Households that cook on bottled gas need a two-burner stove that stands on an ordinary worktop and takes two family pans at once. Many of them have no dependable mains supply, so it must light without mains, batteries or matches, with one hand, while the other holds a pan. A child or a sleeve that brushes a control must not release gas. Everything that gets splashed around the flames must lift off for washing without tools.

The stove is fed with LPG at 2.94 kPa through a hose of 9 mm bore, which leaves at the back. It must pass the approval tests for domestic LPG appliances, including gas tightness.

The maker is a household-appliance firm with its own pressing, joining, finishing and assembly lines. Its regular suppliers offer castings, forgings, mouldings, machined parts, glass, enamelling, plating, wire goods, springs, rubber, electrical parts and fasteners.

| Need | Target or limit |
|---|---|
| Yearly volume | 100,000 |
| Width | 800 mm at most |
| Depth, with controls and hose connection | 480 mm at most |
| Pan base above worktop | 160 mm at most |
| Mass | 6 kg at most |
| Heat per burner | at least 2.0 kW |
| Lowest setting | 0.8 kW or less |
| Pans | flat bases of 160 to 300 mm, two at once |
| Load on each burner | 100 N without lasting damage |
| Force to work a control | 30 N at most |
| Control forced while off | 2.5 N m, no gas |
| Life | 20,000 lightings per burner |
| Push or pull along the hose | 100 N |
| Ex-works cost | 25 euros at most |

**Design reasoning**

**Two pans on one worktop**

The pans set the plan. Two 300 mm pans need more than 300 mm between burner centres, and I want room for a hand between them. I take 414 mm, which leaves 114 mm. The pans then span 714 mm, so a 710 mm case sits almost exactly under them.

Controls on the deck would be simplest to press. But with the burners 180 mm behind the front edge, a 300 mm pan leaves only 30 mm of deck in front of it, less than one 41 mm knob, and a deeper deck would add sheet and mass. So the knobs go on a front panel, leaning back 25 degrees so that they face the cook.

For the deck I weigh toughened glass against sheet. Glass of 710 x 340 x 6 mm weighs about 3.6 kg, more than half the allowance. The same area in 0.7 mm stainless weighs about 1.3 kg. Going down to 0.5 mm would save under 0.4 kg but leave almost no margin under a full pan, so I take 0.7 mm and get more stiffness from shallow embossing, raised burner openings and folded edges. The cost aim picks grade 430, which carries no nickel, over 304.

The pot's weight goes through five prongs into a ring, through the drip tray to the raised rim of the deck, then down the 1.2 mm side panels to four rubber feet. In 0.8 mm the panels' rails could yield locally from about 126 N on the deck, where two full burners put 200 N. In bending, 1.2 mm carries 2.25 times as much, about 283 N. The pan rests about 100 mm from the centre. Five prongs put the tipping line 81 mm out (100 x cos 36°), where four would give 71 mm. Steps along the prongs seat smaller pans. The prongs are 2 mm steel on edge and hardly feel the load; the thin sheet below them is what limits it.

The tray's floor lies 8 mm below a lip round its central hole and holds about 70 cm³. A floor that fell toward the hole would shed a boil-over onto the burner. The lip leaves the hole 131 mm wide, so the flame keeps its air.

**Heat from low-pressure gas**

A 0.8 mm jet has an area of 0.503 mm². With a discharge coefficient of 0.85, gas at 2.1 kg/m³ and 46 MJ/kg, the flow is 0.85 x 0.503e-6 x √(2 x 2.1 x 2940) = 4.75e-5 kg/s, or 2.2 kW. The jet blows into a cast mixing tube with a 13 mm throat, and a turning band trims the air. The outer cap has 90 ports of 2 mm and the inner cap 16. That is 333 mm² of port, or 6.6 W/mm². The pan sits 27.5 mm above the cap; at 32 mm more of the heat would slip past it.

The burner body is a cored aluminium casting, since it holds a venturi, a ring chamber and a centre passage in one piece and runs at perhaps 200 °C. Two in cast iron would weigh 1.05 kg more and take the stove past 6 kg. Between its screw and the jet, the hot aluminium grows by up to 201 x 22e-6 x 180 = 0.8 mm, so its mouth stands that far off the jet's hexagon. The caps, at perhaps 300 °C, are brass. They lift off, so each seals by its weight on one machined seat. The outer cap bears on its inner seat, and its rim is 0.06 mm clear of the body's shoulder when cold. Two seats at once would fight. The price is a 0.02 mm place tolerance on both pieces.

**One hand, one spark**

With no battery, the energy must come from the hand: a sprung hammer strikes a piezo cartridge as the knob turns. That gives one spark per turn. Sparking directly at the cap is cheaper, but the burner holds roughly 140 cm³. At about 250 cm³/s of mixture it fills in just over half a second, and the spark may come too early. A small pilot tube holds under 4 cm³ and fills about ten times faster. I therefore add a 0.4 mm pilot nozzle, a quarter of the jet's area and so 0.55 kW, aimed at the cap. Its mouth has a 4 mm spark gap.

The knob's travel puts these jobs in order. At 2.2 mm of push the stem opens the pilot pin. At 2.8 mm the cross pin leaves its notch and the knob can turn. At 3.5 mm the knob stops on the housing, so the hand never wedges the cone. Let go between full and simmer, the knob stays at most 1.8 mm in, short of 2.2, so the pilot shuts by itself.

Gas is metered by a brass taper plug in a lapped seat. Its 4 mm port faces the inlet at 90 degrees, then a fading groove turns the flame down to a 0.4 mm port. That port sits at 172 degrees. The inlet spans 36 degrees, so the port stays open hard on the 180 degree stop. The stem's 4.9 mm blade floats in a 5.3 mm slot, so a stem slightly off axis cannot prise the cone up.

A brass valve body would be the easy choice, but it weighs three times as much as aluminium and costs more metal. At 200,000 valves a year a die casting pays. The seat is bored and lapped last, after the cross holes, so no burr is left in it.

**Making it**

- Deck, front and trays are blanked, drawn, trimmed and pierced, which asks for sloped, shallow forms without undercuts. Deck and front are polished after spot welding.
- Sides, rear, brace, carrier and pilot bracket run in progressive dies, one thickness each, with holes clear of bends. Flat plates are blanked.
- Burner bodies and outer caps are sand cast with stock on the seats. Plug, stem, jets, pilot pins and inner caps are turned from brass bar.
- The igniter's paddle is case hardened and its hammer sintered and hardened, because they rub at every lighting.
- Knobs and bezels are moulded ABS; feet and pipe seals are moulded nitrile.
- Piezo cartridges, electrodes, O-rings, sealing washers, clips, rivets and screws are bought.
- A thin bead of silicone sealant, round the igniter housing's rim and the piezo's lead, is to keep steam out at the cover; the model doesn't have it yet.

The gas pipe, both valves and the hose nipple are built and leak tested as one unit. The welded and riveted case then takes this unit from below, stems through the front. A removable brace ties front to rear and clamps the nipple, so hose forces bypass the valves. Burners slide over the jets, are set 0.8 mm off the hexagons with a gauge, and are screwed to the carrier. Feet, caps, trays, supports and knobs follow.

**Where it stands against the brief**

- Width: met, 710 mm against 800.
- Depth: met, 420 mm against 480, from knob to the end of the rear nipple for 9 mm hose.
- Pan height: met, 134 mm against 160.
- Mass: to be weighed, as tolerances could use up the margin of 5.8 kg calculated against 6. The aluminium burner bodies save about 1 kg, which also pays for the thicker sheet; the heat they pass to the jet must be tested.
- Heat: to be measured hot. The 2.2 kW against 2.0 rests on an assumed discharge coefficient; if it falls short, the jet must be opened.
- Lowest setting: to be tested. The small port alone gives 0.55 kW; with the groove's tail I estimate 0.7 kW.
- Pan sizes: met, with steps for 160 mm bases and 414 mm between centres for two of 300.
- 100 N per burner: to be tested. For 0.5 mm sheet I estimate 240 MPa in the deck against a yield of 260, and local yield in the tray from about 101 N. Under hot pans that is too little. The 0.7 mm deck and trays have at least 1.4 times the strength, so at most about 171 MPa in the deck, and yield in the tray from about 141 N.
- Control force: pushing is met by calculation. The two springs give 11.8 + 7.7 = about 20 N at the stop against 30, plus a little seal friction. Turning isn't shown: the hammer spring takes about 10 N at the rim, and the cone's friction must be added.
- Forced control: to be tested. 2.5 N m at 5.5 mm puts 455 N on the cross pin, or 93 MPa in shear. Bending gives about 445 MPa (455 x 1.5 / 1.53), so a hardened pin must replace the unhardened one.
- Lightings: to be tested.
- Brushed control: met, as gas needs a 2.8 mm push against about 17 N, then some 50 degrees of turn.
- Hose force: to be tested. Bending the brace's rear tab gives about 113 MPa.
- Lighting without supply: met by layout; reliable lighting is to be tested.
- Washing without tools: missed, as splashes that fall between cap and tray land on the screwed-down burner. How a burner 209 mm long can be freed by hand and lifted out through a 195 mm opening has still to be worked out; the model has no such burner.
- Approval and tightness: to be tested. If a flame goes out, gas flows on. EN 30-1-1 asks for a flame-failure device; unless the buyer's standard doesn't, the valves must gain one.
- Yearly volume: not shown; line rates must be worked out.
- Cost: not costed; quotes must be set against 25 euros before release. Grade 430, thin pressings and aluminium valve bodies serve it.

These weak spots remain. A boil-over of more than about 70 cm³ runs over the tray's lip onto the burner. The knob has roughly 7 degrees of free play, so a closer plug slot must be tried; its drafted socket grips the stem's 8 mm knurl all along.

Release waits for the burner that lifts out and for every open test above, with both burners loaded at once and a pan boiled over.

design.py (build123d, millimetres) builds the pieces and their assembly, and ends with product, the parts list, where each made piece names the folder of its shop programs. Its other words: bodies: what moves as one, the first standing still; joins: how the copies of a body hold; joints: a tree, each at 0 in the pose drawn; after: joints that move first; holds_by: the pair that keeps a setting, or hand, or load; stops: copies that meet at the end of a range; followers: pushed along until they touch; springs: their two ends; cables: drawn only; order: each copy with the way it comes from, and how far; show: about six seconds of the product at work; carries: the load of its use; yearly: how many are made in a year; spec: the ratings, loads, sizes and flows of such a product; tolerances: datums, sizes and fits that matter, by piece. Part 1 of 2:

FILE: design.py
"""Two-burner tabletop LPG stove with push-and-turn plug valves and piezo ignition."""
from math import cos, radians, sin, tan

from build123d import *


# Case
WIDTH, DEPTH, HEIGHT = 710, 340, 105  # the top, and its height over the table
SKIN, FRAME_T = 0.5, 0.8  # sheet of front and rear; of brace and carrier
DECK_T, SIDE_T = 0.7, 1.2  # sheet of top and trays; of sides: these carry the pans
EDGE_R, CORNER_R, SKIRT, LIP = 2.5, 10, 12, 3
LEAN, FRONT_H, FRONT_FLANGE = 25, 88, 16  # the front leans back from upright
SIN, COS, TAN = sin(radians(LEAN)), cos(radians(LEAN)), tan(radians(LEAN))
BURNER_X, BURNER_Y = 207, 180
RIM_R, RIM_H = 118, 3.5
OPENING_D, OPENING_STEP, PIERCE_D = 200, 5.5, 195  # the cut edge lies a step down, away from the wiping hand
KNOB_DOWN, BADGE_DOWN, BADGE_SIZE, BADGE_T, BADGE_PAD = 42.5, 44, (62, 28), 0.5, 1
RIVET_D, RIVET_IN, RAIL_RIVETS, BRACE_SCREW_X = 4, 8.5, (289, 324), 30
RIVET_HOLE, TAB_TIP_IN, M3_CLEAR = RIVET_D + 0.2, 2.5, 3.4
COLLAR_D, COLLAR_H = 2.8, 0.9  # drawn holes take the brace's 3.5 tapping screws
FOOT_XYS, FOOT_D, FOOT_H, FOOT_WEB, FOOT_HOLE = ((313, -6), (330, 322)), 25, 18, 3, 4.5
BEND_R = 1  # inside the folds
SIDE_X = WIDTH / 2 - DECK_T - SKIN  # outer face of a side panel
SIDE_YS, SIDE_FLANGE_YS, SIDE_FLANGE = (-17, 328), (18, 310), 10
SIDE_LAP_ZS, RAIL_X, RAIL_TAB_W = (31, 101), 278, 60
RAIL_NOTCH = [(RAIL_X, 20), (335, 60, 30), (335, 256, 30), (RAIL_X, 296)]  # the rail is narrow between the feet
REAR_X, REAR_Y, REAR_ZS = SIDE_X - SIDE_T, DEPTH - DECK_T, (42, 102)
SIDE_TAB_Y = REAR_Y + SIDE_T  # outer face of the side panels' rear tabs
REAR_WRAP, REAR_FLANGE, REAR_FLANGE_HALF, REAR_RELIEF = 24, 10, 340, 3
BRACE_W, REAR_TAB_Y, REAR_TAB_TOP, REAR_RIVET_Z, INLET_HOLE = 80, REAR_Y + FRAME_T, 60, 52, 12.5
BRACE_RIB, BRACE_RIB_X, BRACE_RIB_YS = 6, 43, (30, 330)
CARRIER_W, CARRIER_H, CARRIER_HALF, CARRIER_TAB, CARRIER_SLOT = 28, 12, 349, (20, 16), (5.5, 9.5)
FRONT = Pos(0, 0, HEIGHT) * Rot(90 - LEAN, 0, 0)  # y up the slope, z toward the cook
TAB_V = FRONT_H - SKIN  # down the slope to the face on which the riveted tabs lie
TAB_ROOT = ((HEIGHT - FOOT_H) / TAN - TAB_V / SIN, FOOT_H)
TAB_TIP = (TAB_TIP_IN * COS - TAB_V * SIN, HEIGHT - TAB_V * COS - TAB_TIP_IN * SIN)

# Pan support and tray
RING_D, RING_T, RING_H = 229, 2, 7
PRONGS, PRONG_T, PRONG_NOTCH, SUPPORT_TURNS = 5, 2, 2.5, (-80, -88)
TRAY_HOLE_D, TRAY_D = 131, 232
TRAY_FACE = [(0, -7), (68, -7, 2), (74, -15, 3), (86, -15, 3), (92, -6, 4), (105, 4, 3), (109.7, 4, 2), (111.5, DECK_T, 1.5), (122, DECK_T)]  # a lip round the hole holds a boil-over, the steep step the ring
PRONG_OUTLINE = [  # radius, height over the ring's upper edge
    (RING_D / 2 - RING_T, 0), (RING_D / 2, 0), (RING_D / 2, -PRONG_NOTCH, 1), (122.5, -PRONG_NOTCH, 3), (126, 5, 15), (137, 18.5, 4.5),
    (117, 15, 25), (104, 18, 20), (97, 18, 2), (94.5, 16, 1), (91, 18, 2), (87.5, 15, 1), (84, 17, 2), (80.5, 13.5, 1), (77, 15.5, 2),
    (73, 11.5, 1), (65.5, 12, 4), (65.5, 3, 4), (89, 5.5, 24), (103.5, -PRONG_NOTCH, 1), (RING_D / 2 - RING_T, -PRONG_NOTCH, 1)]

# Burner; heights from the mixing tube's axis
SEAT_Z, SPIGOT_D, SPIGOT_H, INNER_SEAT_Z, POST_D = 33.5, 86, 3, 44.5, 17.5
SHOULDER_Z, SEAT_BAND = SEAT_Z - 0.06, 0.02  # the outer cap bears on its inner seat; the hair gap at its rim narrows as the brass warms
CAP_PLAY, CAP_LEAD, CAST_WALL = 0.5, 1.5, 3.6  # the caps slide home on a chamfer
MOUTH_Y, MOUTH_D, THROAT_Y, THROAT_D, AIR_SLOT, AIR_SLOT_Y = -128.9, 26, -84, 13, (20, 56), -110  # slot: length, degrees
LUG_Y, LUG_END, LUG_W, LUG_ZS, LUG_FACE_Y = 72, 80, 16, (-5, 3), 49
SHUTTER_T, SHUTTER_W, SHUTTER_WRAP, SHUTTER_LEG, SHUTTER_R, SHUTTER_BEADS = 0.4, 28, 290, 1, MOUTH_D / 2, (0.35, 0.8)
CAP_D, CAP_H, CAP_CONE = 92, 27.5, ((45.5, 17.5), (36.5, 27.5))
CAP_SEAT, CAP_RECESS, CAP_EDGE, POST_STEP = INNER_SEAT_Z - SEAT_Z, 4, 0.4, INNER_SEAT_Z - SPIGOT_H - 0.5
CAP_BORE = ((31, CAP_H), (30, CAP_SEAT))
INNER_D, INNER_H, INNER_CONE, INNER_BORE = 32, 17.5, ((16, 10), (8.5, 17.5)), (15, 12)
PORT_D, CAP_PORTS, CAP_ROWS, INNER_PORTS = 2, 45, (0.24, 0.58), 16

# Knob
BEZEL_D, BEZEL_H, BEZEL_FLOOR = 54, 5, 1.5
HOOK_YS, HOOK_W, HOOK_ARM, HOOK_BARB, HOOK_GAP = (15.4, 16.6), 4, 9, 0.6, 1.2  # two sprung hooks hold the bezel in the front
KNOB_D, KNOB_DISC, KNOB_H, KNOB_WALL, GRIP, KNOB_Z = 41, 8, 20, 1.8, (15, 39), 7

# Valve; depths behind the front sheet, along the stem
STEM_D, STEM_FLAT, STEM_TIP, BLADE_T, BLADE_END = 8, 2.5, 24, 4.9, 18.5
KNURL_D = 7.6  # knurling raises the knob end to 8, which bites into the knob; drawn as turned
RUN, PILOT_OPENS, LOCK, PUSH = 1.8, 2.2, 2.8, 3.5  # how far the knob is in: let go while on, at the pilot pin, freed from off, on its stop
FULL, SIMMER = 90, 180
SCREW_X, BOSS_D, BOSS_H, BEARING_D = 15.5, 12, 9, 8.1
FLAT_FROM = BOSS_H + PUSH
WING_D, WING_L, WING_R, WING_AT = 2.5, 10, 7, 1.5  # the stem's cross pin, and the floor of its notch at off
RAMP_FROM, RAMP_L, DETENT = 25, 2.2, (2, 0.7)  # knob angle and length of the ramp from LOCK to RUN; width and depth of the notch at full
PADDLE_AT, PADDLE_T, PADDLE_HUB_R, PADDLE_SLACK, PADDLE_TILT = 5.5, 1.5, 7, 0.6, 15
TOOTH_XS, TOOTH_W, TOOTH_OFF, ROOM_R = (9, 12.3), 4, 28, 11.9  # the tooth's heel, and its point before rounding
POINT_W = 2.3  # the point's width where it leaves the heel
SLOT_AT, HOUSING_H, SLOT_W, SLOT_Y, SLOT_XS, HOUSING_WALL = 5, 13.5, 6.4, 15, (-38, 35), 2
HAMMER_W, HAMMER_H, HAMMER_XS, HAMMER_DRAW, HAMMER_Z = 6.2, 8.2, (-14, 17), 9, -(SLOT_AT + HOUSING_H) / 2
CATCH_XS, CATCH_H, CATCH_DEPTHS = (-5, 2), 2, (PADDLE_AT + RUN - 0.5, PADDLE_AT + PUSH + 1.3)  # the hammer's lug: foot and crest of its ramp
PIEZO_STUB_X, COVER_T = 27, 1
BODY_AT, BODY_END, EAR_T, EAR_SPOT_D = HOUSING_H + COVER_T, 58, 3.5, 6.5
PLUG_AT, PLUG_L, PLUG_HEAD, PLUG_DS = 16, 35, 7, (14, 10.5)
PLUG_SLOT = (BLADE_T + 0.4, 6.8)  # the blade floats in it, so that a stem off the seat's axis cannot prise the cone up
PLUG_POCKET, PLUG_GLAND, PLUG_GUIDE = (6.2, 13.7), (4.2, 15.7), (2.7, 18)  # diameter, depth from the plug's face
PLUG_BORE, PLUG_SEAT = (6, 11.8), (3.6, 17.5)  # diameter, depth from its tip
GLAND_LEAD = (4.7, 4.1)  # diameter and length of the 60 degree cone that leads the O-ring in
PILOT_S, PILOT_GROOVE, PORT_S = 19.5, (2, 0.6), 28.5  # from the plug's face
PLUG_PORTS = [(FULL, 4), (172, 0.4)]  # knob angle, diameter; the inlet spans 36 degrees, so the small port stays open hard on the simmer stop
METER_W, METER_CUTTER, METER_CUTS = 0.5, 8, [(105, 1.7), (135, 0.5), (160, 0.1)]  # knob angle, depth: a fading groove turns the flame down evenly
PIN_AT, PIN_RINGS, PIN_CLIP, PIN_WASHER = BLADE_END - PLUG_AT + PILOT_OPENS, (14.8, 23.05), (1.9, 4.5, 0.5), (2.7, 6, 0.5)
PILOT_LIFT = PUSH - PILOT_OPENS
INLET_AT, INLET_D, NOTCH_FLOOR, SADDLE_PITCH, SADDLE_T = PLUG_AT + PORT_S, 3.5, 10, 20, 1.5
GASKET_D, GASKET_T, GASKET_SQUEEZE, PIPE_HOLE = 9.5, 2, 0.65, 6
INLET_SPIGOT = (PIPE_HOLE - 0.2, 14)  # diameter, end: it centres the gasket and keys the valve in the pipe
PIPE_D, PIPE_WALL, PIPE_HALF, BRANCH_HOLE, BRANCH_START, END_CAP_T = 11.5, 1, 228, 8, 3.5, 1
PIPE_DOWN = NOTCH_FLOOR + GASKET_T + PIPE_D / 2
SADDLE_DOWN = PIPE_DOWN + PIPE_D / 2
JET_BORE, JET_NOSE_D, PILOT_BORE, NOZZLE_AF, PILOT_ANGLE = 0.8, 6, 0.4, 8, 40
JET_BOSS, PILOT_BOSS = (10, 14), (10, 20)  # diameter, length
JET_WASHER = (5.2, 7.5, 1)  # bore, outside, thickness
TUBE_D, TUBE_WALL, TUBE_L, TUBE_AT, TUBE_AIR = 9, 0.5, 75, 5.5, (4.5, 7.5)  # the pilot's mixing tube; diameter and place of its air holes
BRACKET_T, BRACKET_W, BRACKET_XS, BRACKET_SCREW_X = 1, 14, (-18.5, -7.5, 18), -13.5
ELECTRODE_X, ELECTRODE_FLAT, ELECTRODE_WIRE, SPARK_GAP = 12, 2.1, (1.2, 21), 4  # wire: diameter, height of its bent tip
BRACKET_L = TUBE_AT + TUBE_L + SPARK_GAP + ELECTRODE_WIRE[0] / 2 - ELECTRODE_WIRE[1]
JET_AXIS = Pos(0, 2, -53) * Rot(LEAN - 180, 0, 0)  # level, toward the burner
PILOT_AXIS = Pos(0, 6.2, -PLUG_AT - PILOT_S) * Rot(PILOT_ANGLE - 180, 0, 0)  # at the cap, just under its ports
INLET_AXIS = Pos(0, 0, -INLET_AT) * Rot(90, 0, 0)  # toward the pipe

VALVE = FRONT * Pos(0, -KNOB_DOWN, -SKIN)
JET_Z = (VALVE * JET_AXIS).position.Z
_, PIPE_Y, PIPE_Z = (VALVE * INLET_AXIS * Pos(0, 0, PIPE_DOWN)).position
UP = (Align.CENTER, Align.CENTER, Align.MIN)
DOWN = (Align.CENTER, Align.CENTER, Align.MAX)
CUT, KEEP = Mode.SUBTRACT, Mode.INTERSECT


def outline(points, plane=Plane.XY):
    """A face through the points; a third number rounds that corner."""
    with BuildSketch() as sketch:
        Polygon(*[p[:2] for p in points], align=None)
        for x, y, r in (p for p in points if len(p) == 3):
            fillet(sketch.vertices().sort_by_distance((x, y, 0))[0], r)
    return plane * sketch.face()


def folded(points, t, plane):
    """The section of a sheet that lies to the left of the points; a third number is the outer radius of a left turn."""
    with BuildSketch() as sketch:
        with BuildLine():
            FilletPolyline(*[p[:2] for p in points], radius=[p[2] for p in points[1:-1]])
            offset(amount=t, side=Side.LEFT)
        make_face()
    return plane * sketch.face()


def spin(profile, at=Location(), mode=Mode.ADD):
    """Revolves (radius, height) points about the z axis of at."""
    revolve(outline(profile, Plane.XZ).moved(at), Axis.Z.located(at), mode=mode)


def block(xs, ys, zs, mode=Mode.ADD):
    with Locations((min(xs), min(ys), min(zs))):
        Box(*(abs(b - a) for a, b in (xs, ys, zs)), align=Align.MIN, mode=mode)


def drill(d, depth, *places, point=True):
    """Holes along -z of each place; depth is that of the full diameter."""
    for at in places:
        spin([(0, 0), (d / 2, 0), (d / 2, -depth), (0, -depth - 0.3 * d * point)], at, CUT)


def pair(x, y=0, z=0):
    return [Pos(-x, y, z), Pos(x, y, z)]


# ---- Case

def top_form(inset):
    """All that lies under the top's outer (0) or inner (DECK_T) face."""
    nose = (inset - DECK_T) / COS
    with BuildPart() as form:
        side = [(nose - inset * TAN, -inset), (nose - 20 * TAN, -20), (DEPTH - inset, -20), (DEPTH - inset, -inset)]
        extrude(outline(side, Plane.YZ), WIDTH / 2 - inset, both=True)
        fillet(form.edges().filter_by(Axis.Z), CORNER_R - inset)
        fillet([e for e in form.edges() if e.center().Z > -19 and (e.center().Z > -1 or e.center().Y < 0)], EDGE_R - inset)
        well = [(338, 26, 14), (338, 325, 14), (102, 325, 55), (68, 260, 10)]
        extrude(outline(well + [(-x, y, r) for x, y, r in well[::-1]], Plane.XY.offset(-inset)), -1, taper=65, mode=CUT)
        extrude(outline([(56, 49, 12), (56, 204, 8), (-56, 204, 8), (-56, 49, 12)], Plane.XY.offset(-1 - inset)), -0.8, taper=65, mode=CUT)
        for at in pair(BURNER_X, BURNER_Y, -inset):
            r = RIM_R - inset / 3
            spin([(0, -3), (r + 10, -3), (r + 10, -1), (r + 7, -1, 3 + inset), (r, RIM_H, 3 - inset), (0, RIM_H)], at)
            r, floor = OPENING_D / 2 + inset, RIM_H - OPENING_STEP
            spin([(0, floor), (r, floor, 2 + inset), (r, RIM_H, EDGE_R - inset), (r + 4, RIM_H), (r + 4, 9), (0, 9)], at, CUT)
    return form.part


def make_top():
    with BuildPart() as top:
        add(top_form(0))
        add(top_form(DECK_T), mode=CUT)
        block((-WIDTH, WIDTH), (-50, DEPTH), (-30, -SKIRT), CUT)
        with Locations(Rot(90 - LEAN, 0, 0) * Pos(0, -LIP, -LIP)):
            Box(2 * WIDTH, 30, 10, align=(Align.CENTER, Align.MAX, Align.MIN), mode=CUT)
        drill(PIERCE_D, 10, *pair(BURNER_X, BURNER_Y, RIM_H))
    return top.part


def front_form(inset):
    """All that lies behind the front's outer (0) or inner (SKIN) face."""
    with BuildPart() as form:
        upper = [((d * SIN - DECK_T - inset) / COS, -d) for d in (24, inset)]
        extrude(outline([*upper, (inset - FRONT_H, -inset), (inset - FRONT_H, -24)], Plane.YZ), WIDTH / 2 - DECK_T - inset, both=True)
        fillet(form.edges().filter_by(Axis.Z), CORNER_R - inset)
        fillet(form.edges().group_by(Axis.Z)[-1], EDGE_R - DECK_T - inset)
        deepest, outer, lower = Vector(78, -14, -2.5 - inset), Vector(245, -10, -inset), Vector(64, -68, -inset)
        floor = Plane(deepest, outer - deepest, (lower - deepest).cross(outer - deepest))
        with BuildPart(mode=Mode.PRIVATE) as scoop:  # fades out downward and toward the end
            extrude(outline([(0, 0, 10), (-18, -64), (180, -64), (180, 0)], floor), 3, taper=-60)
        add([scoop.part, scoop.part.mirror(Plane.YZ)], mode=CUT)
        for z, flare in ((0, 3), (BADGE_PAD, 1)):
            with BuildSketch(Plane((0, -BADGE_DOWN, z - inset))):
                Ellipse(BADGE_SIZE[0] / 2 + flare, BADGE_SIZE[1] / 2 + flare)
        loft()
    return form.part


FIXING_XS = [s * x for x in (BRACE_SCREW_X, *RAIL_RIVETS) for s in (-1, 1)]  # two screws, then four rivets
FRONT_FIXINGS = [Pos(x, -FRONT_H, -RIVET_IN) * Rot(90, 0, 0) for x in FIXING_XS]
REAR_FIXINGS = [Pos(x, REAR_TAB_Y if abs(x) == BRACE_SCREW_X else SIDE_TAB_Y, REAR_RIVET_Z) * Rot(-90, 0, 0) for x in FIXING_XS]
STEM_HOLES = [(0, BOSS_D + 0.6), (-SCREW_X, M3_CLEAR), (SCREW_X, M3_CLEAR)]
HOOK_HOLES = [[(x + u * (HOOK_W / 2 + 0.5), s * y - KNOB_DOWN, 0.3) for u, y in ((-1, HOOK_YS[0] - 1), (1, HOOK_YS[0] - 1), (1, HOOK_YS[1] + 0.1), (-1, HOOK_YS[1] + 0.1))]
              for x in (-BURNER_X, BURNER_X) for s in (-1, 1)]


def make_front():
    with BuildPart() as front:
        add(front_form(0))
        add(front_form(SKIN), mode=CUT)
        block((-WIDTH, WIDTH), (-100, 20), (-30, -FRONT_FLANGE), CUT)
        for s in (-1, 1):  # corner notches, under the top's lip
            block((s * (WIDTH / 2 - 13), s * WIDTH), (0.5 - LIP, 20), (-30, 1), CUT)
        for x, d in STEM_HOLES:
            drill(d, 2, *[at * Pos(x, 0) for at in pair(BURNER_X, -KNOB_DOWN, 0.5)])
        extrude([outline(points) for points in HOOK_HOLES], 1, both=True, mode=CUT)
        drill(RIVET_HOLE, 1, *FRONT_FIXINGS)
    return front.part


def make_badge():
    with BuildPart() as badge:
        with BuildSketch():
            Ellipse(BADGE_SIZE[0] / 2, BADGE_SIZE[1] / 2)
        extrude(amount=BADGE_T)
    return badge.part


SIDE_LAP = [(SIDE_FLANGE_YS[0], SIDE_LAP_ZS[0]), (SIDE_FLANGE_YS[0], SIDE_LAP_ZS[1]), *[(4 - (HEIGHT - z) * TAN, z) for z in SIDE_LAP_ZS[::-1]]]


def make_right_side():
    """Its rail carries two feet, and is riveted to front and rear by a tab beside each."""
    top, (low, high), r = HEIGHT - DECK_T, SIDE_LAP_ZS, BEND_R + SIDE_T
    with BuildPart() as side:
        section = [(RAIL_X, FOOT_H), (SIDE_X, FOOT_H, CORNER_R), (SIDE_X, top, r), (SIDE_X - SIDE_FLANGE, top)]
        extrude(folded(section, SIDE_T, Plane.XZ.offset(-SIDE_YS[0])), SIDE_YS[1] - SIDE_YS[0], dir=(0, 1, 0))
        for ys in ((-50, SIDE_FLANGE_YS[0]), (SIDE_FLANGE_YS[1], DEPTH)):
            block((RAIL_X, WIDTH), ys, (high, HEIGHT), CUT)
        block((SIDE_X - SIDE_T, WIDTH), (-50, SIDE_FLANGE_YS[0]), (low, HEIGHT), CUT)
        extrude(outline(SIDE_LAP, Plane.YZ.offset(SIDE_X)), SIDE_T, dir=(-1, 0, 0))
        tabs = [TAB_TIP, (*TAB_ROOT, r), (SIDE_TAB_Y, FOOT_H, r), (SIDE_TAB_Y, REAR_TAB_TOP)]
        extrude(folded(tabs, SIDE_T, Plane.YZ.offset(RAIL_X)), RAIL_TAB_W, dir=(1, 0, 0))
        extrude(outline(RAIL_NOTCH, Plane.XY.offset(FOOT_H)), 2, both=True, mode=CUT)
        drill(RIVET_HOLE, 2, *REAR_FIXINGS, *[FRONT * at for at in FRONT_FIXINGS])
        drill(FOOT_HOLE, 3, *[Pos(x, y, FOOT_H + 2) for x, y in FOOT_XYS])
    return side.part


def make_left_side():
    return make_right_side().mirror(Plane.YZ)


def drawn_holes(t, *places):
    """Collars on the inner of two lapped sheets, which is t thick."""
    r, z = (COLLAR_D + t) / 2, -SKIN - FRAME_T
    for at in places:
        spin([(0, z), (r, z), (r, z - COLLAR_H), (0, z - COLLAR_H)], at)
    drill(COLLAR_D, 3, *places)


def make_rear():
    low, high = REAR_ZS
    with BuildPart() as rear:
        plan = [(REAR_X, REAR_Y - REAR_WRAP), (REAR_X, REAR_Y, CORNER_R), (-REAR_X, REAR_Y, CORNER_R), (-REAR_X, REAR_Y - REAR_WRAP)]
        extrude(folded(plan, SKIN, Plane.XY.offset(low + REAR_RELIEF)), high - low - REAR_RELIEF, dir=(0, 0, 1))
        flange = [(REAR_Y - REAR_FLANGE, low), (REAR_Y, low, BEND_R + SKIN), (REAR_Y, low + REAR_RELIEF)]
        extrude(folded(flange, SKIN, Plane.YZ), REAR_FLANGE_HALF, both=True)
        drawn_holes(SKIN, *REAR_FIXINGS[:2])
        drill(RIVET_HOLE, 2, *REAR_FIXINGS[2:])
    return rear.part


def make_brace():
    """Ties front to rear, and holds the inlet; it unscrews to let the gas train out."""
    r, x, back = BEND_R + FRAME_T, BRACE_RIB_X, REAR_TAB_Y
    with BuildPart() as brace:
        extrude(folded([TAB_TIP, (*TAB_ROOT, r), (back, FOOT_H, r), (back, REAR_TAB_TOP)], FRAME_T, Plane.YZ), BRACE_W / 2, both=True)
        ribs = [(-x, FOOT_H + BRACE_RIB), (-x, FOOT_H, r), (x, FOOT_H, r), (x, FOOT_H + BRACE_RIB)]
        extrude(folded(ribs, FRAME_T, Plane.XZ.offset(-BRACE_RIB_YS[0])), BRACE_RIB_YS[1] - BRACE_RIB_YS[0], dir=(0, 1, 0))
        drill(RIVET_HOLE, 2, *REAR_FIXINGS[:2])
        drawn_holes(FRAME_T, *[FRONT * at for at in FRONT_FIXINGS[:2]])
        drill(INLET_HOLE, 2, Pos(0, back, PIPE_Z) * Rot(-90, 0, 0))
    return brace.part

def make_carrier():
    """Its slots let each burner be set just off its jet: room to grow when hot, yet near enough to prop the valve under a hard push."""
    r, y = BEND_R + FRAME_T, CARRIER_W / 2
    with BuildPart() as carrier:
        extrude(folded([(-y, CARRIER_H), (-y, 0, r), (y, 0, r), (y, CARRIER_H)], FRAME_T, Plane.YZ), CARRIER_HALF, both=True)
        ends = [(-REAR_X, CARRIER_TAB[1]), (-REAR_X, 0, r), (REAR_X, 0, r), (REAR_X, CARRIER_TAB[1])]
        extrude(folded(ends, FRAME_T, Plane.XZ), CARRIER_TAB[0] / 2, both=True)
        with BuildSketch():
            with Locations(pair(BURNER_X)):
                SlotOverall(*CARRIER_SLOT[::-1], rotation=90)
        extrude(amount=FRAME_T, mode=CUT)
    return carrier.part


def make_foot():
    r = FOOT_D / 2
    with BuildPart() as foot:
        spin([(2.2, FOOT_H), (r, FOOT_H), (r - 0.3, 0, 2), (7.5, 0, 1), (7, FOOT_H - FOOT_WEB, 1), (2.2, FOOT_H - FOOT_WEB)])
    return foot.part


# ---- Tray, pan support and burner

def tray_sheet():
    """The drawn dish before it is trimmed and pierced."""
    with BuildPart() as dish:
        with BuildSketch(Plane.XZ):
            with BuildLine():
                FilletPolyline(*[p[:2] for p in TRAY_FACE], radius=[p[2] for p in TRAY_FACE[1:-1]])
                offset(amount=DECK_T, side=Side.RIGHT)
            make_face()
        revolve(axis=Axis.Z)
    return dish.part


def make_tray():
    with BuildPart() as tray:
        add(tray_sheet())
        Cylinder(TRAY_D / 2, 40, mode=KEEP)
        Cylinder(TRAY_HOLE_D / 2, 40, mode=CUT)
    return tray.part

def make_ring():
    with BuildPart() as ring:
        Cylinder(RING_D / 2, RING_H, align=UP)
        Hole(RING_D / 2 - RING_T)
    return ring.part


def make_prong():
    with BuildPart() as prong:
        extrude(outline(PRONG_OUTLINE), PRONG_T)
    return prong.part


ALONG_TUBE = Rot(-90, 0, 0)


def burner_outside(stock):
    """The casting before it is cored, with stock on its seats."""
    rim, inner, r = SEAT_Z + SPIGOT_H + stock, INNER_SEAT_Z + stock, MOUTH_D / 2
    with BuildPart() as body:
        spin([(28, 0), (28.2, -CAST_WALL, 2), (44.8, -CAST_WALL, 2), (45, 0), (44.3, rim), (37, rim), (36.8, inner), (28.9, inner)])
        spin([(0, -9), (10.8, -9, 5), (11.2, 0), (10.3, inner), (0, inner)])
        a, b = AIR_SLOT_Y - SHUTTER_W / 2 - 1, AIR_SLOT_Y + SHUTTER_W / 2 + 1  # the shutter snaps over a low bead, up to a high one
        low, high = (r + h for h in SHUTTER_BEADS)
        mouth = [(0, MOUTH_Y), (r - 1, MOUTH_Y + 0.5), (low, a - 1.5), (low, a - 0.3), (r, a), (r, b), (high, b + 0.3), (high, b + 2)]
        spin([*mouth, (THROAT_D / 2 + CAST_WALL, THROAT_Y), (12.6, -42), (12.6, -32), (8.6, -24), (8.6, 0), (0, 0)], ALONG_TUBE)
        lug = outline([(-LUG_W / 2, 42), (LUG_W / 2, 42), (LUG_W / 2, LUG_END, 2), (-LUG_W / 2, LUG_END, 2)])
        extrude(lug, LUG_ZS[1] + 1.5, taper=2)
        extrude(lug, LUG_ZS[0], taper=2)
    return body.part


def air_slot(reach):
    """A sector about z, toward +x."""
    half, angle = AIR_SLOT[0] / 2, AIR_SLOT[1]
    with BuildPart() as slot:
        revolve(outline([(5, -half), (reach, -half), (reach, half), (5, half)], Plane.XZ.rotated((0, 0, -angle / 2))), Axis.Z, angle)
    return slot.part


def burner_core(prints):
    """Venturi, air slots, ring chamber and centre passage; the core runs on into its prints."""
    top, r = INNER_SEAT_Z + prints, MOUTH_D / 2 - CAST_WALL
    with BuildPart() as core:
        spin([(31.6, 0, 2), (41.4, 0, 2), (41.4 - top / 50, top), (31.6 + top / 50, top)])
        spin([(0, -5.3), (7, -5.3, 3), (7.2, 0), (7.2 - top / 50, top), (0, top)])
        spin([(0, MOUTH_Y + 4.5), (r, MOUTH_Y + 5), (r, THROAT_Y - 12), (THROAT_D / 2, THROAT_Y), (9, -42), (9, -33), (5, -25), (5, 0), (0, 0)], ALONG_TUBE)
        with Locations([Pos(0, AIR_SLOT_Y) * ALONG_TUBE * Rot(0, 0, turn) for turn in (0, 180)]):
            add(air_slot(MOUTH_D / 2 + prints))
    return core.part


def make_burner():
    with BuildPart() as burner:
        add(burner_outside(0))
        add(burner_core(1), mode=CUT)
        for r0, r1, z in (((SPIGOT_D - CAP_PLAY) / 2, 48, SHOULDER_Z), ((POST_D - CAP_PLAY) / 2, 14, POST_STEP)):
            spin([(r0, z), (r1, z), (r1, 50), (r0, 50)], mode=CUT)
        r, z = (SPIGOT_D - CAP_PLAY) / 2, SEAT_Z + SPIGOT_H
        spin([(r, z - CAP_LEAD), (r, z), (r - CAP_LEAD, z)], mode=CUT)
        block((-LUG_W, LUG_W), (LUG_FACE_Y, 90), (LUG_ZS[1], 10), CUT)
        drill(5, 10, Pos(0, LUG_Y, LUG_ZS[1]))  # M5
        drill(JET_NOSE_D + 0.2, 6, Pos(0, MOUTH_Y) * Rot(90, 0, 0))
    return burner.part


def make_shutter():
    """A springy band that grips the mixing tube and turns over its air slots."""
    with BuildPart() as shutter:
        with BuildSketch():
            with BuildLine():
                arc = CenterArc((0, 0), SHUTTER_R, -SHUTTER_WRAP / 2, SHUTTER_WRAP)
                PolarLine(arc @ 0, SHUTTER_LEG, direction=-(arc % 0))
                PolarLine(arc @ 1, SHUTTER_LEG, direction=arc % 1)
                offset(amount=SHUTTER_T, side=Side.RIGHT)
            make_face()
        extrude(amount=SHUTTER_W / 2, both=True)
        add(air_slot(MOUTH_D), mode=CUT)
    return shutter.part


def ports(cone, share, count, shift=0):
    """Places on a cone, a share of the way up it, with z square to it."""
    low, high = (Vector(r, 0, z) for r, z in cone)
    first = Plane(low + (high - low) * share, (0, 1, 0), (high - low).cross(Vector(0, -1, 0))).location
    return [Rot(0, 0, 360 * (i + shift) / count) * first for i in range(count)]


CAP_PORT_PLACES = [at for row, share in enumerate(CAP_ROWS) for at in ports(CAP_CONE, share, CAP_PORTS, row / 2)]
INNER_PORT_PLACES = ports(INNER_CONE, 0.45, INNER_PORTS)
INNER_RECESS = [(POST_D / 2 + CAP_LEAD, 0), (POST_D / 2, CAP_LEAD), (POST_D / 2, SPIGOT_H)]
CAP_GROOVE = [(33.4, CAP_SEAT), (33.9, 24.5, 1), (35.7, 24.5, 1), (41.7, 17.6, 2), (42, CAP_RECESS)]


def make_outer_cap():
    with BuildPart() as cap:
        spin([(SPIGOT_D / 2, CAP_RECESS), (SPIGOT_D / 2, CAP_EDGE), (SPIGOT_D / 2 + CAP_EDGE, 0), (CAP_D / 2, 0), *CAP_CONE, *CAP_BORE, *CAP_GROOVE])
        with Locations(CAP_PORT_PLACES):
            Cylinder(PORT_D / 2, 9, mode=CUT)
    return cap.part


def make_inner_cap():
    with BuildPart() as cap:
        spin([(0, SPIGOT_H), *INNER_RECESS[::-1], (INNER_D / 2, 0), *INNER_CONE, (0, INNER_H)])
        drill(*INNER_BORE, Rot(180, 0, 0), point=False)
        with Locations(INNER_PORT_PLACES):
            Cylinder(PORT_D / 2, 20, mode=CUT)
    return cap.part


# ---- Knob

def knob_form(inset):
    """All that lies inside the knob's outer (0) or inner (KNOB_WALL) face."""
    r, disc, w = KNOB_D / 2 - inset, KNOB_DISC - inset, GRIP[0] / 2 - inset
    with BuildPart() as form:
        with BuildSketch(Plane.XY.offset(disc - 1)):
            RectangleRounded(2 * w, GRIP[1] - 2 * inset, 4 - inset)
        extrude(amount=KNOB_H, taper=3)
        with Locations((0, 0, KNOB_H - 50)):
            Cylinder(50 - inset, KNOB_D, rotation=(0, 90, 0), mode=KEEP)
        fillet(form.faces().sort_by(Axis.Z)[-1].edges(), 1)
        spin([(0, 0), (r, 0), (r - 0.25, disc, 0.8), (0, disc)])
        with BuildPart():  # the blend from grip to disc
            flank = [(w + 4, disc - 1), (w + 4, disc), (w - 0.15, disc, 3), (w - 0.4, disc + 5), (w - 1, disc + 5)]
            extrude(outline(flank + [(-p[0], *p[1:]) for p in flank[::-1]], Plane.XZ), r, both=True)
            spin([(0, 0), (r - 1, 0), (r - 1.3, disc), (r - 4.3, disc + 5.5), (0, disc + 5.5)], mode=KEEP)
    return form.part


def stem_section(play, z):
    with BuildSketch(Plane.XY.offset(z)) as section:
        Circle(KNURL_D / 2 + play)
        split(bisect_by=Plane.XZ.offset(-STEM_FLAT - play))
    return section.sketch


def make_knob():
    socket, hub = STEM_TIP - KNOB_Z, FLAT_FROM - KNOB_Z
    with BuildPart() as knob:
        add(knob_form(0))
        add(knob_form(KNOB_WALL), mode=CUT)
        with Locations((0, 0, hub)):  # the hub stops the push on the housing, so the hand never wedges the plug
            Cone(5.9, 6.2, KNOB_H - KNOB_WALL + 0.5 - hub, align=UP)
        extrude(stem_section(-0.04, socket), -socket, taper=-0.6, mode=CUT)  # the stem's knurl bites all along it
        extrude(stem_section(-0.6, socket), KNOB_H - KNOB_WALL - socket, taper=1, mode=CUT)
    return knob.part


def make_bezel():
    r = BEZEL_D / 2
    with BuildPart() as bezel:
        spin([(0, 0), (22, 0), (25.2, 2.8, 0.5), (25.5, 0), (r, 0), (r - 0.2, BEZEL_H, 0.6), (r - 1.6, BEZEL_H, 0.8), (21.3, BEZEL_FLOOR, 1), (0, BEZEL_FLOOR)])
        drill(BOSS_D + 0.3, 3, Pos(0, 0, 2))
        drill(6.8, 3, *pair(SCREW_X, 0, 2))  # clear of the heads of the valve's screws
        (a, b), w = HOOK_YS, HOOK_W / 2
        hook = [(a, 0), (b, 0), (b, -SKIN - 0.1), (b + HOOK_BARB, -SKIN - 0.1), (b + HOOK_BARB, -0.9), (b - 0.2, -2.4), (a, -2.4)]
        for s in (-1, 1):
            block((-s * HOOK_ARM, s * (w + HOOK_GAP)), (s * (a - HOOK_GAP), s * (b + HOOK_GAP)), (0, BEZEL_FLOOR), CUT)
            block((-s * HOOK_ARM, s * w), (s * a, s * b), (0, BEZEL_FLOOR))
            extrude(outline([(s * y, z) for y, z in hook], Plane.YZ), w, both=True)
    return bezel.part


# ---- Valve and igniter

HOUSING_PLAN = [(SLOT_XS[0] - 2.5, SLOT_Y + 5.7, 2), (SLOT_XS[0] - 2.5, SLOT_Y - 5.7, 2), (-20, SLOT_Y - 5.7, 2), (-20, -4, 5), (-9, -15, 8),
                (9, -15, 8), (20, -4, 5), (20, SLOT_Y - 5.7, 2), (SLOT_XS[1] + 4, SLOT_Y - 5.7, 2), (SLOT_XS[1] + 4, SLOT_Y + 5.7, 2)]


def wing_track():
    """The steps on which the stem's cross pin runs: a deep notch at off, a ramp down to the running level, a shallow notch at full."""
    r, lock, run = WING_R + 0.3, -WING_AT - LOCK, -WING_AT - RUN

    def radial(angle):
        return Plane.YZ.rotated((0, 0, TOOTH_OFF + angle))

    with BuildPart() as track:
        w = WING_D / 2 + 0.15
        extrude(outline([(-w, lock), (w, lock), (w, -WING_AT), (-w, -WING_AT)], radial(0)), r, dir=radial(0).z_dir)
        extrude(outline([(0, lock), (r, lock), (r, run), (RAMP_L, run)], radial(RAMP_FROM)), r, dir=radial(RAMP_FROM).z_dir)
        extrude(outline([(0, lock), (r, lock), (r, run), (0, run)], radial(RAMP_FROM)), r, dir=-radial(RAMP_FROM).z_dir)
        extrude(outline([(-DETENT[0] / 2, run), (DETENT[0] / 2, run), (0, run + DETENT[1])], radial(FULL)), r, dir=radial(FULL).z_dir)
        Cylinder(r, 2 * HOUSING_H, mode=KEEP)
    return track.part


def housing_casting():
    """Bears, locks and stops the stem, and guides the hammer."""
    floor, back = -WING_AT - LOCK, Plane.XY.offset(-HOUSING_H)
    with BuildPart() as housing:
        extrude(outline(HOUSING_PLAN, back), HOUSING_H - SLOT_AT + HOUSING_WALL, taper=1.5)
        with Locations(back):
            Cone(ROOM_R + 2.5, ROOM_R + 2.1, HOUSING_H, align=UP)
            with Locations(pair(SCREW_X)):
                Cone(4, 3.6, HOUSING_H, align=UP)
        Cone(BOSS_D / 2, BOSS_D / 2 - 0.25, BOSS_H, align=UP)
        with BuildPart(mode=CUT):
            spin([(0, floor), (ROOM_R, floor), (ROOM_R + 0.4, -HOUSING_H), (0, -HOUSING_H)])
            with BuildSketch(Plane.XY.offset(floor).rotated((0, 0, TOOTH_OFF))):  # the rib that stops the tooth at off and simmer
                with Locations((0, -TOOTH_W / 2 - 0.05)):
                    Rectangle(2 * ROOM_R + 2, 4.5, align=(Align.CENTER, Align.MAX))
            extrude(amount=-7, taper=1.5, mode=CUT)
            spin([(0, floor), (PADDLE_HUB_R + 0.4, floor), (PADDLE_HUB_R + 0.7, -HOUSING_H), (0, -HOUSING_H)])
        add(wing_track(), mode=CUT)
        (left, right), low, high = SLOT_XS, SLOT_Y - SLOT_W / 2, SLOT_Y + SLOT_W / 2
        window = CATCH_XS[0] - HAMMER_DRAW
        slot = [(left, high), (left, low), (window, low), (window, 8), (7, 8), (7, low), (right, low), (right, high)]
        extrude(outline(slot, Plane.XY.offset(-SLOT_AT)), SLOT_AT - HOUSING_H, taper=-1.5, mode=CUT)
        spin([(0, BOSS_H), (BEARING_D / 2 - 0.8, BOSS_H), (BEARING_D / 2 - 0.3, floor), (0, floor)], mode=CUT)  # cored for the bearing
    return housing.part


def make_housing():
    with BuildPart() as housing:
        add(housing_casting())
        drill(BEARING_D, BOSS_H + PADDLE_AT, Pos(0, 0, BOSS_H))
        drill(3, HOUSING_H, *pair(SCREW_X))  # M3 through
    return housing.part


COVER_HOLES = [((0, 0), 13), ((-SCREW_X, 0), M3_CLEAR), ((SCREW_X, 0), M3_CLEAR), ((PIEZO_STUB_X, SLOT_Y), 4.5)]


def make_cover():
    with BuildPart() as cover:
        extrude(outline(HOUSING_PLAN), COVER_T)
        for at, d in COVER_HOLES:
            drill(d, 2, Pos(*at, COVER_T))
    return cover.part


def paddle_faces():
    """Outline and slot. The tooth's point is slim, so that the hammer drops at once and the point climbs the lug's ramp on the way back;
    the heel is the stop at off; the slot is long, so that the paddle can tilt."""
    (heel, tip), y = TOOTH_XS, TOOTH_W / 2
    with BuildSketch() as rim:
        Circle(PADDLE_HUB_R)
        add(outline([(0, -y), (heel, -y, 0.5), (heel, y - POINT_W, 1), (tip, y, 0.4), (0, y)]))
    with BuildSketch() as slot:
        with Locations((-PADDLE_SLACK / 2, 0)):
            RectangleRounded(STEM_D + 0.2 + PADDLE_SLACK, BLADE_T + 0.2, 0.75)
    return rim.face(), slot.face()


def make_paddle():
    rim, slot = paddle_faces()
    with BuildPart() as paddle:
        extrude(rim - slot, PADDLE_T)
    return paddle.part


def hammer_faces():
    """Body and lug; y points to the knob. The tooth draws the lug by its square face at any push, and rides back over its ramp."""
    (left, right), (foot, face), y = HAMMER_XS, CATCH_XS, HAMMER_H / 2
    low, crest = (-depth - HAMMER_Z for depth in CATCH_DEPTHS)
    return (outline([(left, y, 0.5), (left, -y, 0.5), (right, -y, 1), (right, y, 1)]),
            outline([(foot, y), (foot, low, 0.3), (face - 0.8, crest, 0.5), (face, crest, 0.2), (face, y)]))


def make_hammer():
    body, lug = hammer_faces()
    with BuildPart() as hammer:
        extrude(body, HAMMER_W, dir=(0, 0, 1))
        extrude(lug, HAMMER_W + CATCH_H, dir=(0, 0, 1))
    return hammer.part


STEM_PROFILE = [(KNURL_D / 2 - 0.7, STEM_TIP), (KNURL_D / 2, STEM_TIP - 0.7), (KNURL_D / 2, FLAT_FROM), (STEM_D / 2, FLAT_FROM - 0.5), (STEM_D / 2, -BLADE_END)]
WING_AXIS = Pos(0, 0, -WING_AT - WING_D / 2) * Rot(0, 0, TOOTH_OFF) * Rot(0, 90, 0)


def make_stem():
    with BuildPart() as stem:
        spin([(0, STEM_TIP), *STEM_PROFILE, (0, -BLADE_END)])
        block((-5, 5), (STEM_FLAT, 5), (FLAT_FROM, STEM_TIP), CUT)
        for s in (-1, 1):
            with Locations(Pos(0, 0, -PADDLE_AT) * Rot(0, 0, TOOTH_OFF) * Pos(0, s * (BLADE_T / 2 + 2))):
                Box(STEM_D + 1, 4, BLADE_END, align=DOWN, mode=CUT)
        drill(WING_D - 0.02, STEM_D, WING_AXIS * Pos(0, 0, STEM_D / 2))  # reamed for the cross pin
    return stem.part


def cone_r(s):
    """Radius of plug and seat, s from the plug's face; the taper is 1 in 8."""
    return (PLUG_DS[0] - (PLUG_DS[0] - PLUG_DS[1]) * (s - PLUG_HEAD) / (PLUG_L - PLUG_HEAD)) / 2


PLUG_HOLES = [(d, Pos(0, 0, -s) * Rot(0, 0, -turn) * Rot(90, 0, 0) * Pos(0, 0, cone_r(s))) for turn, d, s in [(*p, PORT_S) for p in PLUG_PORTS] + [(0, 1.5, PILOT_S)]]
METER_PATH = [Vector(0, METER_CUTTER / 2 + cone_r(PORT_S) - depth).rotate(Axis.Z, 180 - turn) for turn, depth in METER_CUTS]  # of the slitting saw's centre


def make_plug():
    tip = Pos(0, 0, -PLUG_L) * Rot(180, 0, 0)
    with BuildPart() as plug:
        spin([(0, 0), (PLUG_DS[0] / 2, 0), (PLUG_DS[0] / 2, -PLUG_HEAD), (PLUG_DS[1] / 2, -PLUG_L), (0, -PLUG_L)])
        r, w = cone_r(PILOT_S) - PILOT_GROOVE[1], PILOT_GROOVE[0] / 2
        spin([(r, w - PILOT_S), (8, w - PILOT_S), (8, -w - PILOT_S), (r, -w - PILOT_S)], mode=CUT)
        for hole in (PLUG_POCKET, PLUG_GLAND, PLUG_GUIDE):
            drill(*hole, Pos(), point=False)
        spin([(0, 0), (GLAND_LEAD[0] / 2, 0), (0, -GLAND_LEAD[1])], Pos(0, 0, -PLUG_POCKET[1]), CUT)
        drill(*PLUG_BORE, tip)
        drill(*PLUG_SEAT, tip)
        with Locations(Rot(0, 0, TOOTH_OFF)):
            Box(20, *PLUG_SLOT, align=DOWN, mode=CUT)
        for d, at in PLUG_HOLES:
            drill(d, 5, at * Pos(0, 0, 0.2), point=False)
        with BuildSketch(Plane.XY.offset(-PORT_S)):
            SlotArc(Edge.make_three_point_arc(*METER_PATH), METER_CUTTER)
        extrude(amount=METER_W / 2, both=True, mode=CUT)
    return plug.part


PIN_STEPS = [(2.5, 1), (PIN_CLIP[0], PIN_CLIP[2] + 0.05), (2.5, 16.05), (2, 1.5), (4.6, 1.2)]  # diameter, length: tip, clip groove, shank, ring groove, head


def make_pilot_pin():
    """It goes in from the plug's tip with its seat ring on; the head is larger than the seat."""
    with BuildPart() as pin:
        z = 0
        for d, length in PIN_STEPS:
            with Locations((0, 0, z)):
                Cylinder(d / 2, length, align=DOWN)
            z -= length
    return pin.part


SEAT_END, POST_HALF, NOTCH_W = PLUG_AT + PLUG_L + 1, SADDLE_PITCH / 2 + 3.7, PIPE_D + 0.3
NOZZLE_THREAD, VALVE_STOCK = 8.5, 0.4
POST_HOLES = [(3, 8), (2.5, 10)]  # diameter and depth: the thread, then the drills
JET_HOLES = [(5, NOZZLE_THREAD), (4.2, 12.5)]
PILOT_HOLES = [*JET_HOLES, (3, 21.5)]

ARM_L, ARM_W, ARM_T = 4 - BRACKET_SCREW_X, 8, 6  # beside the pilot boss, for the bracket's screw


def valve_casting():
    """The valve body's outside, parted at x = 0, with stock on the faces that are machined."""
    stock = VALVE_STOCK
    with BuildPart() as body:
        spin([(0, stock - BODY_AT), (20, stock - BODY_AT), (20, -BODY_AT - EAR_T), (10.3, -BODY_AT - EAR_T - 1.2), (0, -BODY_AT - EAR_T - 1.2)])
        extrude(outline([(24, 0, 4.5), (0, 14, 10), (-24, 0, 4.5), (0, -14, 10)]), -30, mode=KEEP)
        spin([(0, -BODY_AT - 1), (10.3, -BODY_AT - 1), (10.3, -PLUG_AT - PLUG_HEAD), (8.4, 0.6 - BODY_END, 2), (0, -BODY_END)])
        for axis, (d, length) in ((JET_AXIS, JET_BOSS), (PILOT_AXIS, PILOT_BOSS)):
            spin([(0, 0), (d / 2, 0), (d / 2, length + stock), (0, length + 2 * stock)], axis)
        with BuildSketch(Plane(PILOT_AXIS * Pos(0, 0, PILOT_BOSS[1] + 0.7 - ARM_T / 2) * Rot(0, -90, 0))):
            RectangleRounded(ARM_T, ARM_W, 1)
        extrude(amount=ARM_L, taper=1)
        end, gap, floor = -SADDLE_DOWN - stock, NOTCH_W / 2 - stock, -NOTCH_FLOOR - stock
        fork = [(-3, POST_HALF - 1), (end, POST_HALF), (end, gap), (floor, gap), (floor, -gap), (end, -gap), (end, -POST_HALF), (-3, 1 - POST_HALF)]
        extrude(outline([(y, z - INLET_AT) for y, z in fork], Plane.YZ), GASKET_D / 2 + 0.25, both=True, taper=2)
        r, end = INLET_SPIGOT[0] / 2 + stock, INLET_SPIGOT[1] + stock
        spin([(0, NOTCH_FLOOR), (r, NOTCH_FLOOR), (r, end), (0, end + 0.2)], INLET_AXIS)
    return body.part

def valve_bore(stock):
    """(radius, z) of the room for the plug."""
    head = PLUG_DS[0] / 2 + 0.3
    return [(head - stock, -BODY_AT), (head - stock, 1 - PLUG_AT - PLUG_HEAD), (cone_r(PLUG_HEAD) - stock, -PLUG_AT - PLUG_HEAD), (cone_r(PLUG_L + 1) - stock, -SEAT_END),
            (4.8, -SEAT_END), (4.6, -SEAT_END - 3), (0, -SEAT_END - 3)]


def make_valve_body():
    jet, pilot = JET_AXIS * Pos(0, 0, JET_BOSS[1]), PILOT_AXIS * Pos(0, 0, PILOT_BOSS[1])
    posts = [INLET_AXIS * Pos(0, s * SADDLE_PITCH / 2, SADDLE_DOWN) for s in (-1, 1)]
    with BuildPart() as body:
        add(valve_casting())
        for at, d in ((Pos(0, 0, -BODY_AT), 50), (jet, 12), *[(pilot * Pos(x, 0), 14) for x in (0, BRACKET_SCREW_X / 2, BRACKET_SCREW_X)], *[(post, 16) for post in posts]):  # machined faces
            with Locations(at):
                Cylinder(d / 2, 2, align=UP, mode=CUT)
        spin([(0, -BODY_AT), *valve_bore(0)], mode=CUT)
        drill(M3_CLEAR, 8, *pair(SCREW_X, 0, -BODY_AT))
        drill(EAR_SPOT_D, 3, *pair(SCREW_X, 0, -BODY_AT - EAR_T), point=False)
        with BuildPart(mode=CUT):
            with Locations(INLET_AXIS * Pos(0, 0, NOTCH_FLOOR)):
                Box(20, NOTCH_W, 20, align=UP)
                Cylinder(INLET_SPIGOT[0] / 2, INLET_SPIGOT[1] - NOTCH_FLOOR, align=UP, mode=CUT)
        drill(INLET_D, 10, INLET_AXIS * Pos(0, 0, INLET_SPIGOT[1]))
        drill(3, ARM_T, pilot * Pos(BRACKET_SCREW_X, 0))  # M3 through
        for (tapped, *drilled), places in ((POST_HOLES, posts), (JET_HOLES, [jet]), (PILOT_HOLES, [pilot])):
            drill(*tapped, *places, point=False)
            for d, depth in drilled:
                drill(d, depth, *places)
    return body.part


NOZZLE_D, NOZZLE_SHANK, NOZZLE_HEX, NOZZLE_PASSAGE, NOZZLE_LAND = 5, 8, 4, 2.5, 1.5  # M5
NOZZLE_COLLAR, NOZZLE_RELIEF = JET_WASHER[2], (3.9, 1.5)  # the collar centres the sealing washer
JET, PILOT_NOZZLE = (JET_NOSE_D, 7, JET_BORE), (TUBE_D - 2 * TUBE_WALL - 0.2, 5, PILOT_BORE)


def nozzle(nose_d, nose_l, orifice):
    tip, r, neck, low = NOZZLE_HEX + nose_l, NOZZLE_D / 2, NOZZLE_RELIEF[0] / 2, -NOZZLE_COLLAR - NOZZLE_RELIEF[1]
    with BuildPart() as part:
        with BuildSketch():
            RegularPolygon(NOZZLE_AF / 2, 6, major_radius=False)
        extrude(amount=NOZZLE_HEX)
        spin([(0, -NOZZLE_SHANK), (r - 0.5, -NOZZLE_SHANK), (r, 0.5 - NOZZLE_SHANK), (r, low), (neck, low), (neck, -NOZZLE_COLLAR), (r, -NOZZLE_COLLAR), (r, 0),
              (nose_d / 2, 0), (nose_d / 2, tip - 0.8), (nose_d / 2 - 0.8, tip), (0, tip)])
        drill(NOZZLE_PASSAGE, NOZZLE_SHANK + tip - NOZZLE_LAND - 0.3 * NOZZLE_PASSAGE, Pos(0, 0, -NOZZLE_SHANK) * Rot(180, 0, 0))
        drill(orifice, 3, Pos(0, 0, tip))
    return part.part


def make_jet():
    """2.2 kW of LPG at 2.94 kPa."""
    return nozzle(*JET)


def make_pilot_nozzle():
    """0.55 kW."""
    return nozzle(*PILOT_NOZZLE)


AIR_HOLES = [Pos(0, 0, TUBE_AIR[1]) * Rot(turn, 0, 0) * Pos(0, 0, TUBE_D / 2) for turn in (-90, 90)]


def make_pilot_tube():
    """The pilot's gas draws air in and slows to about 1.5 m/s, so that its flame holds on the mouth, just short of the cap."""
    with BuildPart() as tube:
        Cylinder(TUBE_D / 2, TUBE_L, align=UP)
        Hole(TUBE_D / 2 - TUBE_WALL)
        drill(TUBE_AIR[0], TUBE_D / 2, *AIR_HOLES, point=False)
    return tube.part


def electrode_section(play):
    """The shank, with the flat that keeps the wire's tip over the pilot's mouth."""
    with BuildSketch() as section:
        Circle(2.5 + play)
        split(bisect_by=Plane.YZ.offset(ELECTRODE_FLAT + play), keep=Keep.BOTTOM)
    return section.face()


def make_pilot_bracket():
    """Screwed to the valve beside the gas joint, it carries tube and electrode, and earths the spark."""
    (foot, x, end), z = BRACKET_XS, BRACKET_L - BRACKET_T
    with BuildPart() as bracket:
        extrude(folded([(foot, 0), (x, 0, BEND_R + BRACKET_T), (x, z, BEND_R), (end, z)], BRACKET_T, Plane.XZ), BRACKET_W / 2, both=True)
        drill(M3_CLEAR, 2, Pos(BRACKET_SCREW_X, 0, BRACKET_T))
        drill(TUBE_D + 0.1, 2, Pos(0, 0, BRACKET_L))
        extrude(Pos(ELECTRODE_X, 0, z) * electrode_section(0.1), BRACKET_T, both=True, mode=CUT)
    return bracket.part


# ---- Gas pipe

MANIFOLD_HOLES = [(d, Rot(-angle, 0, 0) * Pos(x, 0, PIPE_D / 2)) for d, angle, x in ((PIPE_HOLE, LEAN, -BURNER_X), (PIPE_HOLE, LEAN, BURNER_X), (BRANCH_HOLE, 90, 0))]


def make_manifold():
    with BuildPart() as pipe:
        Cylinder(PIPE_D / 2, 2 * PIPE_HALF, rotation=(0, 90, 0))
        Cylinder(PIPE_D / 2 - PIPE_WALL, 2 * PIPE_HALF, rotation=(0, 90, 0), mode=CUT)
        for d, at in MANIFOLD_HOLES:
            drill(d, PIPE_D / 2, at, point=False)
    return pipe.part


NIPPLE_TAIL, NIPPLE_FLANGE, NIPPLE_THREAD, NIPPLE_RELIEF_D = 22, (16, 3), (12, 10), 10.6
BRANCH_L = round(REAR_Y - NIPPLE_FLANGE[1] - NIPPLE_TAIL - PIPE_Y, 1)


def make_branch():
    with BuildPart() as pipe:
        with BuildSketch(Plane.YZ.offset(BRANCH_START)):
            Circle(PIPE_D / 2)
            Circle(PIPE_D / 2 - PIPE_WALL, mode=CUT)
        extrude(amount=BRANCH_L - BRANCH_START)
        Cylinder(PIPE_D / 2, 2 * PIPE_D, mode=CUT)
    return pipe.part


def make_end_cap():
    with BuildPart() as cap:
        Cylinder(PIPE_D / 2, END_CAP_T, align=UP)
    return cap.part


NIPPLE_BORE, NIPPLE_SPIGOT, BARBS, BARB_PITCH, BARB_R, BARB_NECK = 6, 6, 3, 8, 5.25, (4.4, 2)
NIPPLE_SHANK, THREAD_FROM = NIPPLE_FLANGE[1] + NIPPLE_THREAD[1], NIPPLE_FLANGE[1] + BARB_NECK[1]
NIPPLE_STEPS = [(PIPE_D - 2 * PIPE_WALL - 0.1, -NIPPLE_TAIL - NIPPLE_SPIGOT, -NIPPLE_TAIL), (PIPE_D, -NIPPLE_TAIL, 0), (NIPPLE_FLANGE[0], 0, NIPPLE_FLANGE[1]),
                (NIPPLE_RELIEF_D, NIPPLE_FLANGE[1], THREAD_FROM), (NIPPLE_THREAD[0], THREAD_FROM, NIPPLE_SHANK - 0.7)]  # diameter, from, to
NIPPLE_PROFILE = [*[(d / 2, z) for d, *zs in NIPPLE_STEPS for z in zs], (BARB_R, NIPPLE_SHANK),
                  *[(r, NIPPLE_SHANK + i * BARB_PITCH + z) for i in range(BARBS) for r, z in ((BARB_NECK[0], 0), BARB_NECK, (BARB_R, BARB_NECK[1]), (BARB_R, BARB_NECK[1] + 1))], (4.2, NIPPLE_SHANK + BARBS * BARB_PITCH)]


def make_nipple():
    """For LPG hose of 9 mm bore; flange and M12 x 1 nut clamp it in the brace, which takes the push and pull of the hose."""
    with BuildPart() as nipple:
        spin([(NIPPLE_BORE / 2, NIPPLE_PROFILE[0][1]), *NIPPLE_PROFILE, (NIPPLE_BORE / 2, NIPPLE_PROFILE[-1][1])])
    return nipple.part


def make_gasket():
    """Free size; the pipe's axis is x."""
    with BuildPart() as gasket:
        with Locations((0, 0, PIPE_D / 2 + GASKET_T + GASKET_SQUEEZE)):
            Cylinder(GASKET_D / 2, 6, align=DOWN)
        Cylinder(PIPE_D / 2, 20, rotation=(0, 90, 0), mode=CUT)
        Cylinder(INLET_SPIGOT[0] / 2, 20, mode=CUT)
    return gasket.part


SADDLE_PLAN = [(x * 5.5, y * (SADDLE_PITCH / 2 + 5), 3) for x, y in ((-1, -1), (1, -1), (1, 1), (-1, 1))]


def make_saddle():
    with BuildPart() as saddle:
        extrude(outline(SADDLE_PLAN), SADDLE_T)
        drill(M3_CLEAR, 2, *[Pos(0, s * SADDLE_PITCH / 2, SADDLE_T) for s in (-1, 1)])
    return saddle.part


CLIP_AT, PILOT_SPRING_AT = PIN_AT + PIN_STEPS[0][1] + PIN_CLIP[2], PLUG_POCKET[1] - PIN_WASHER[2]
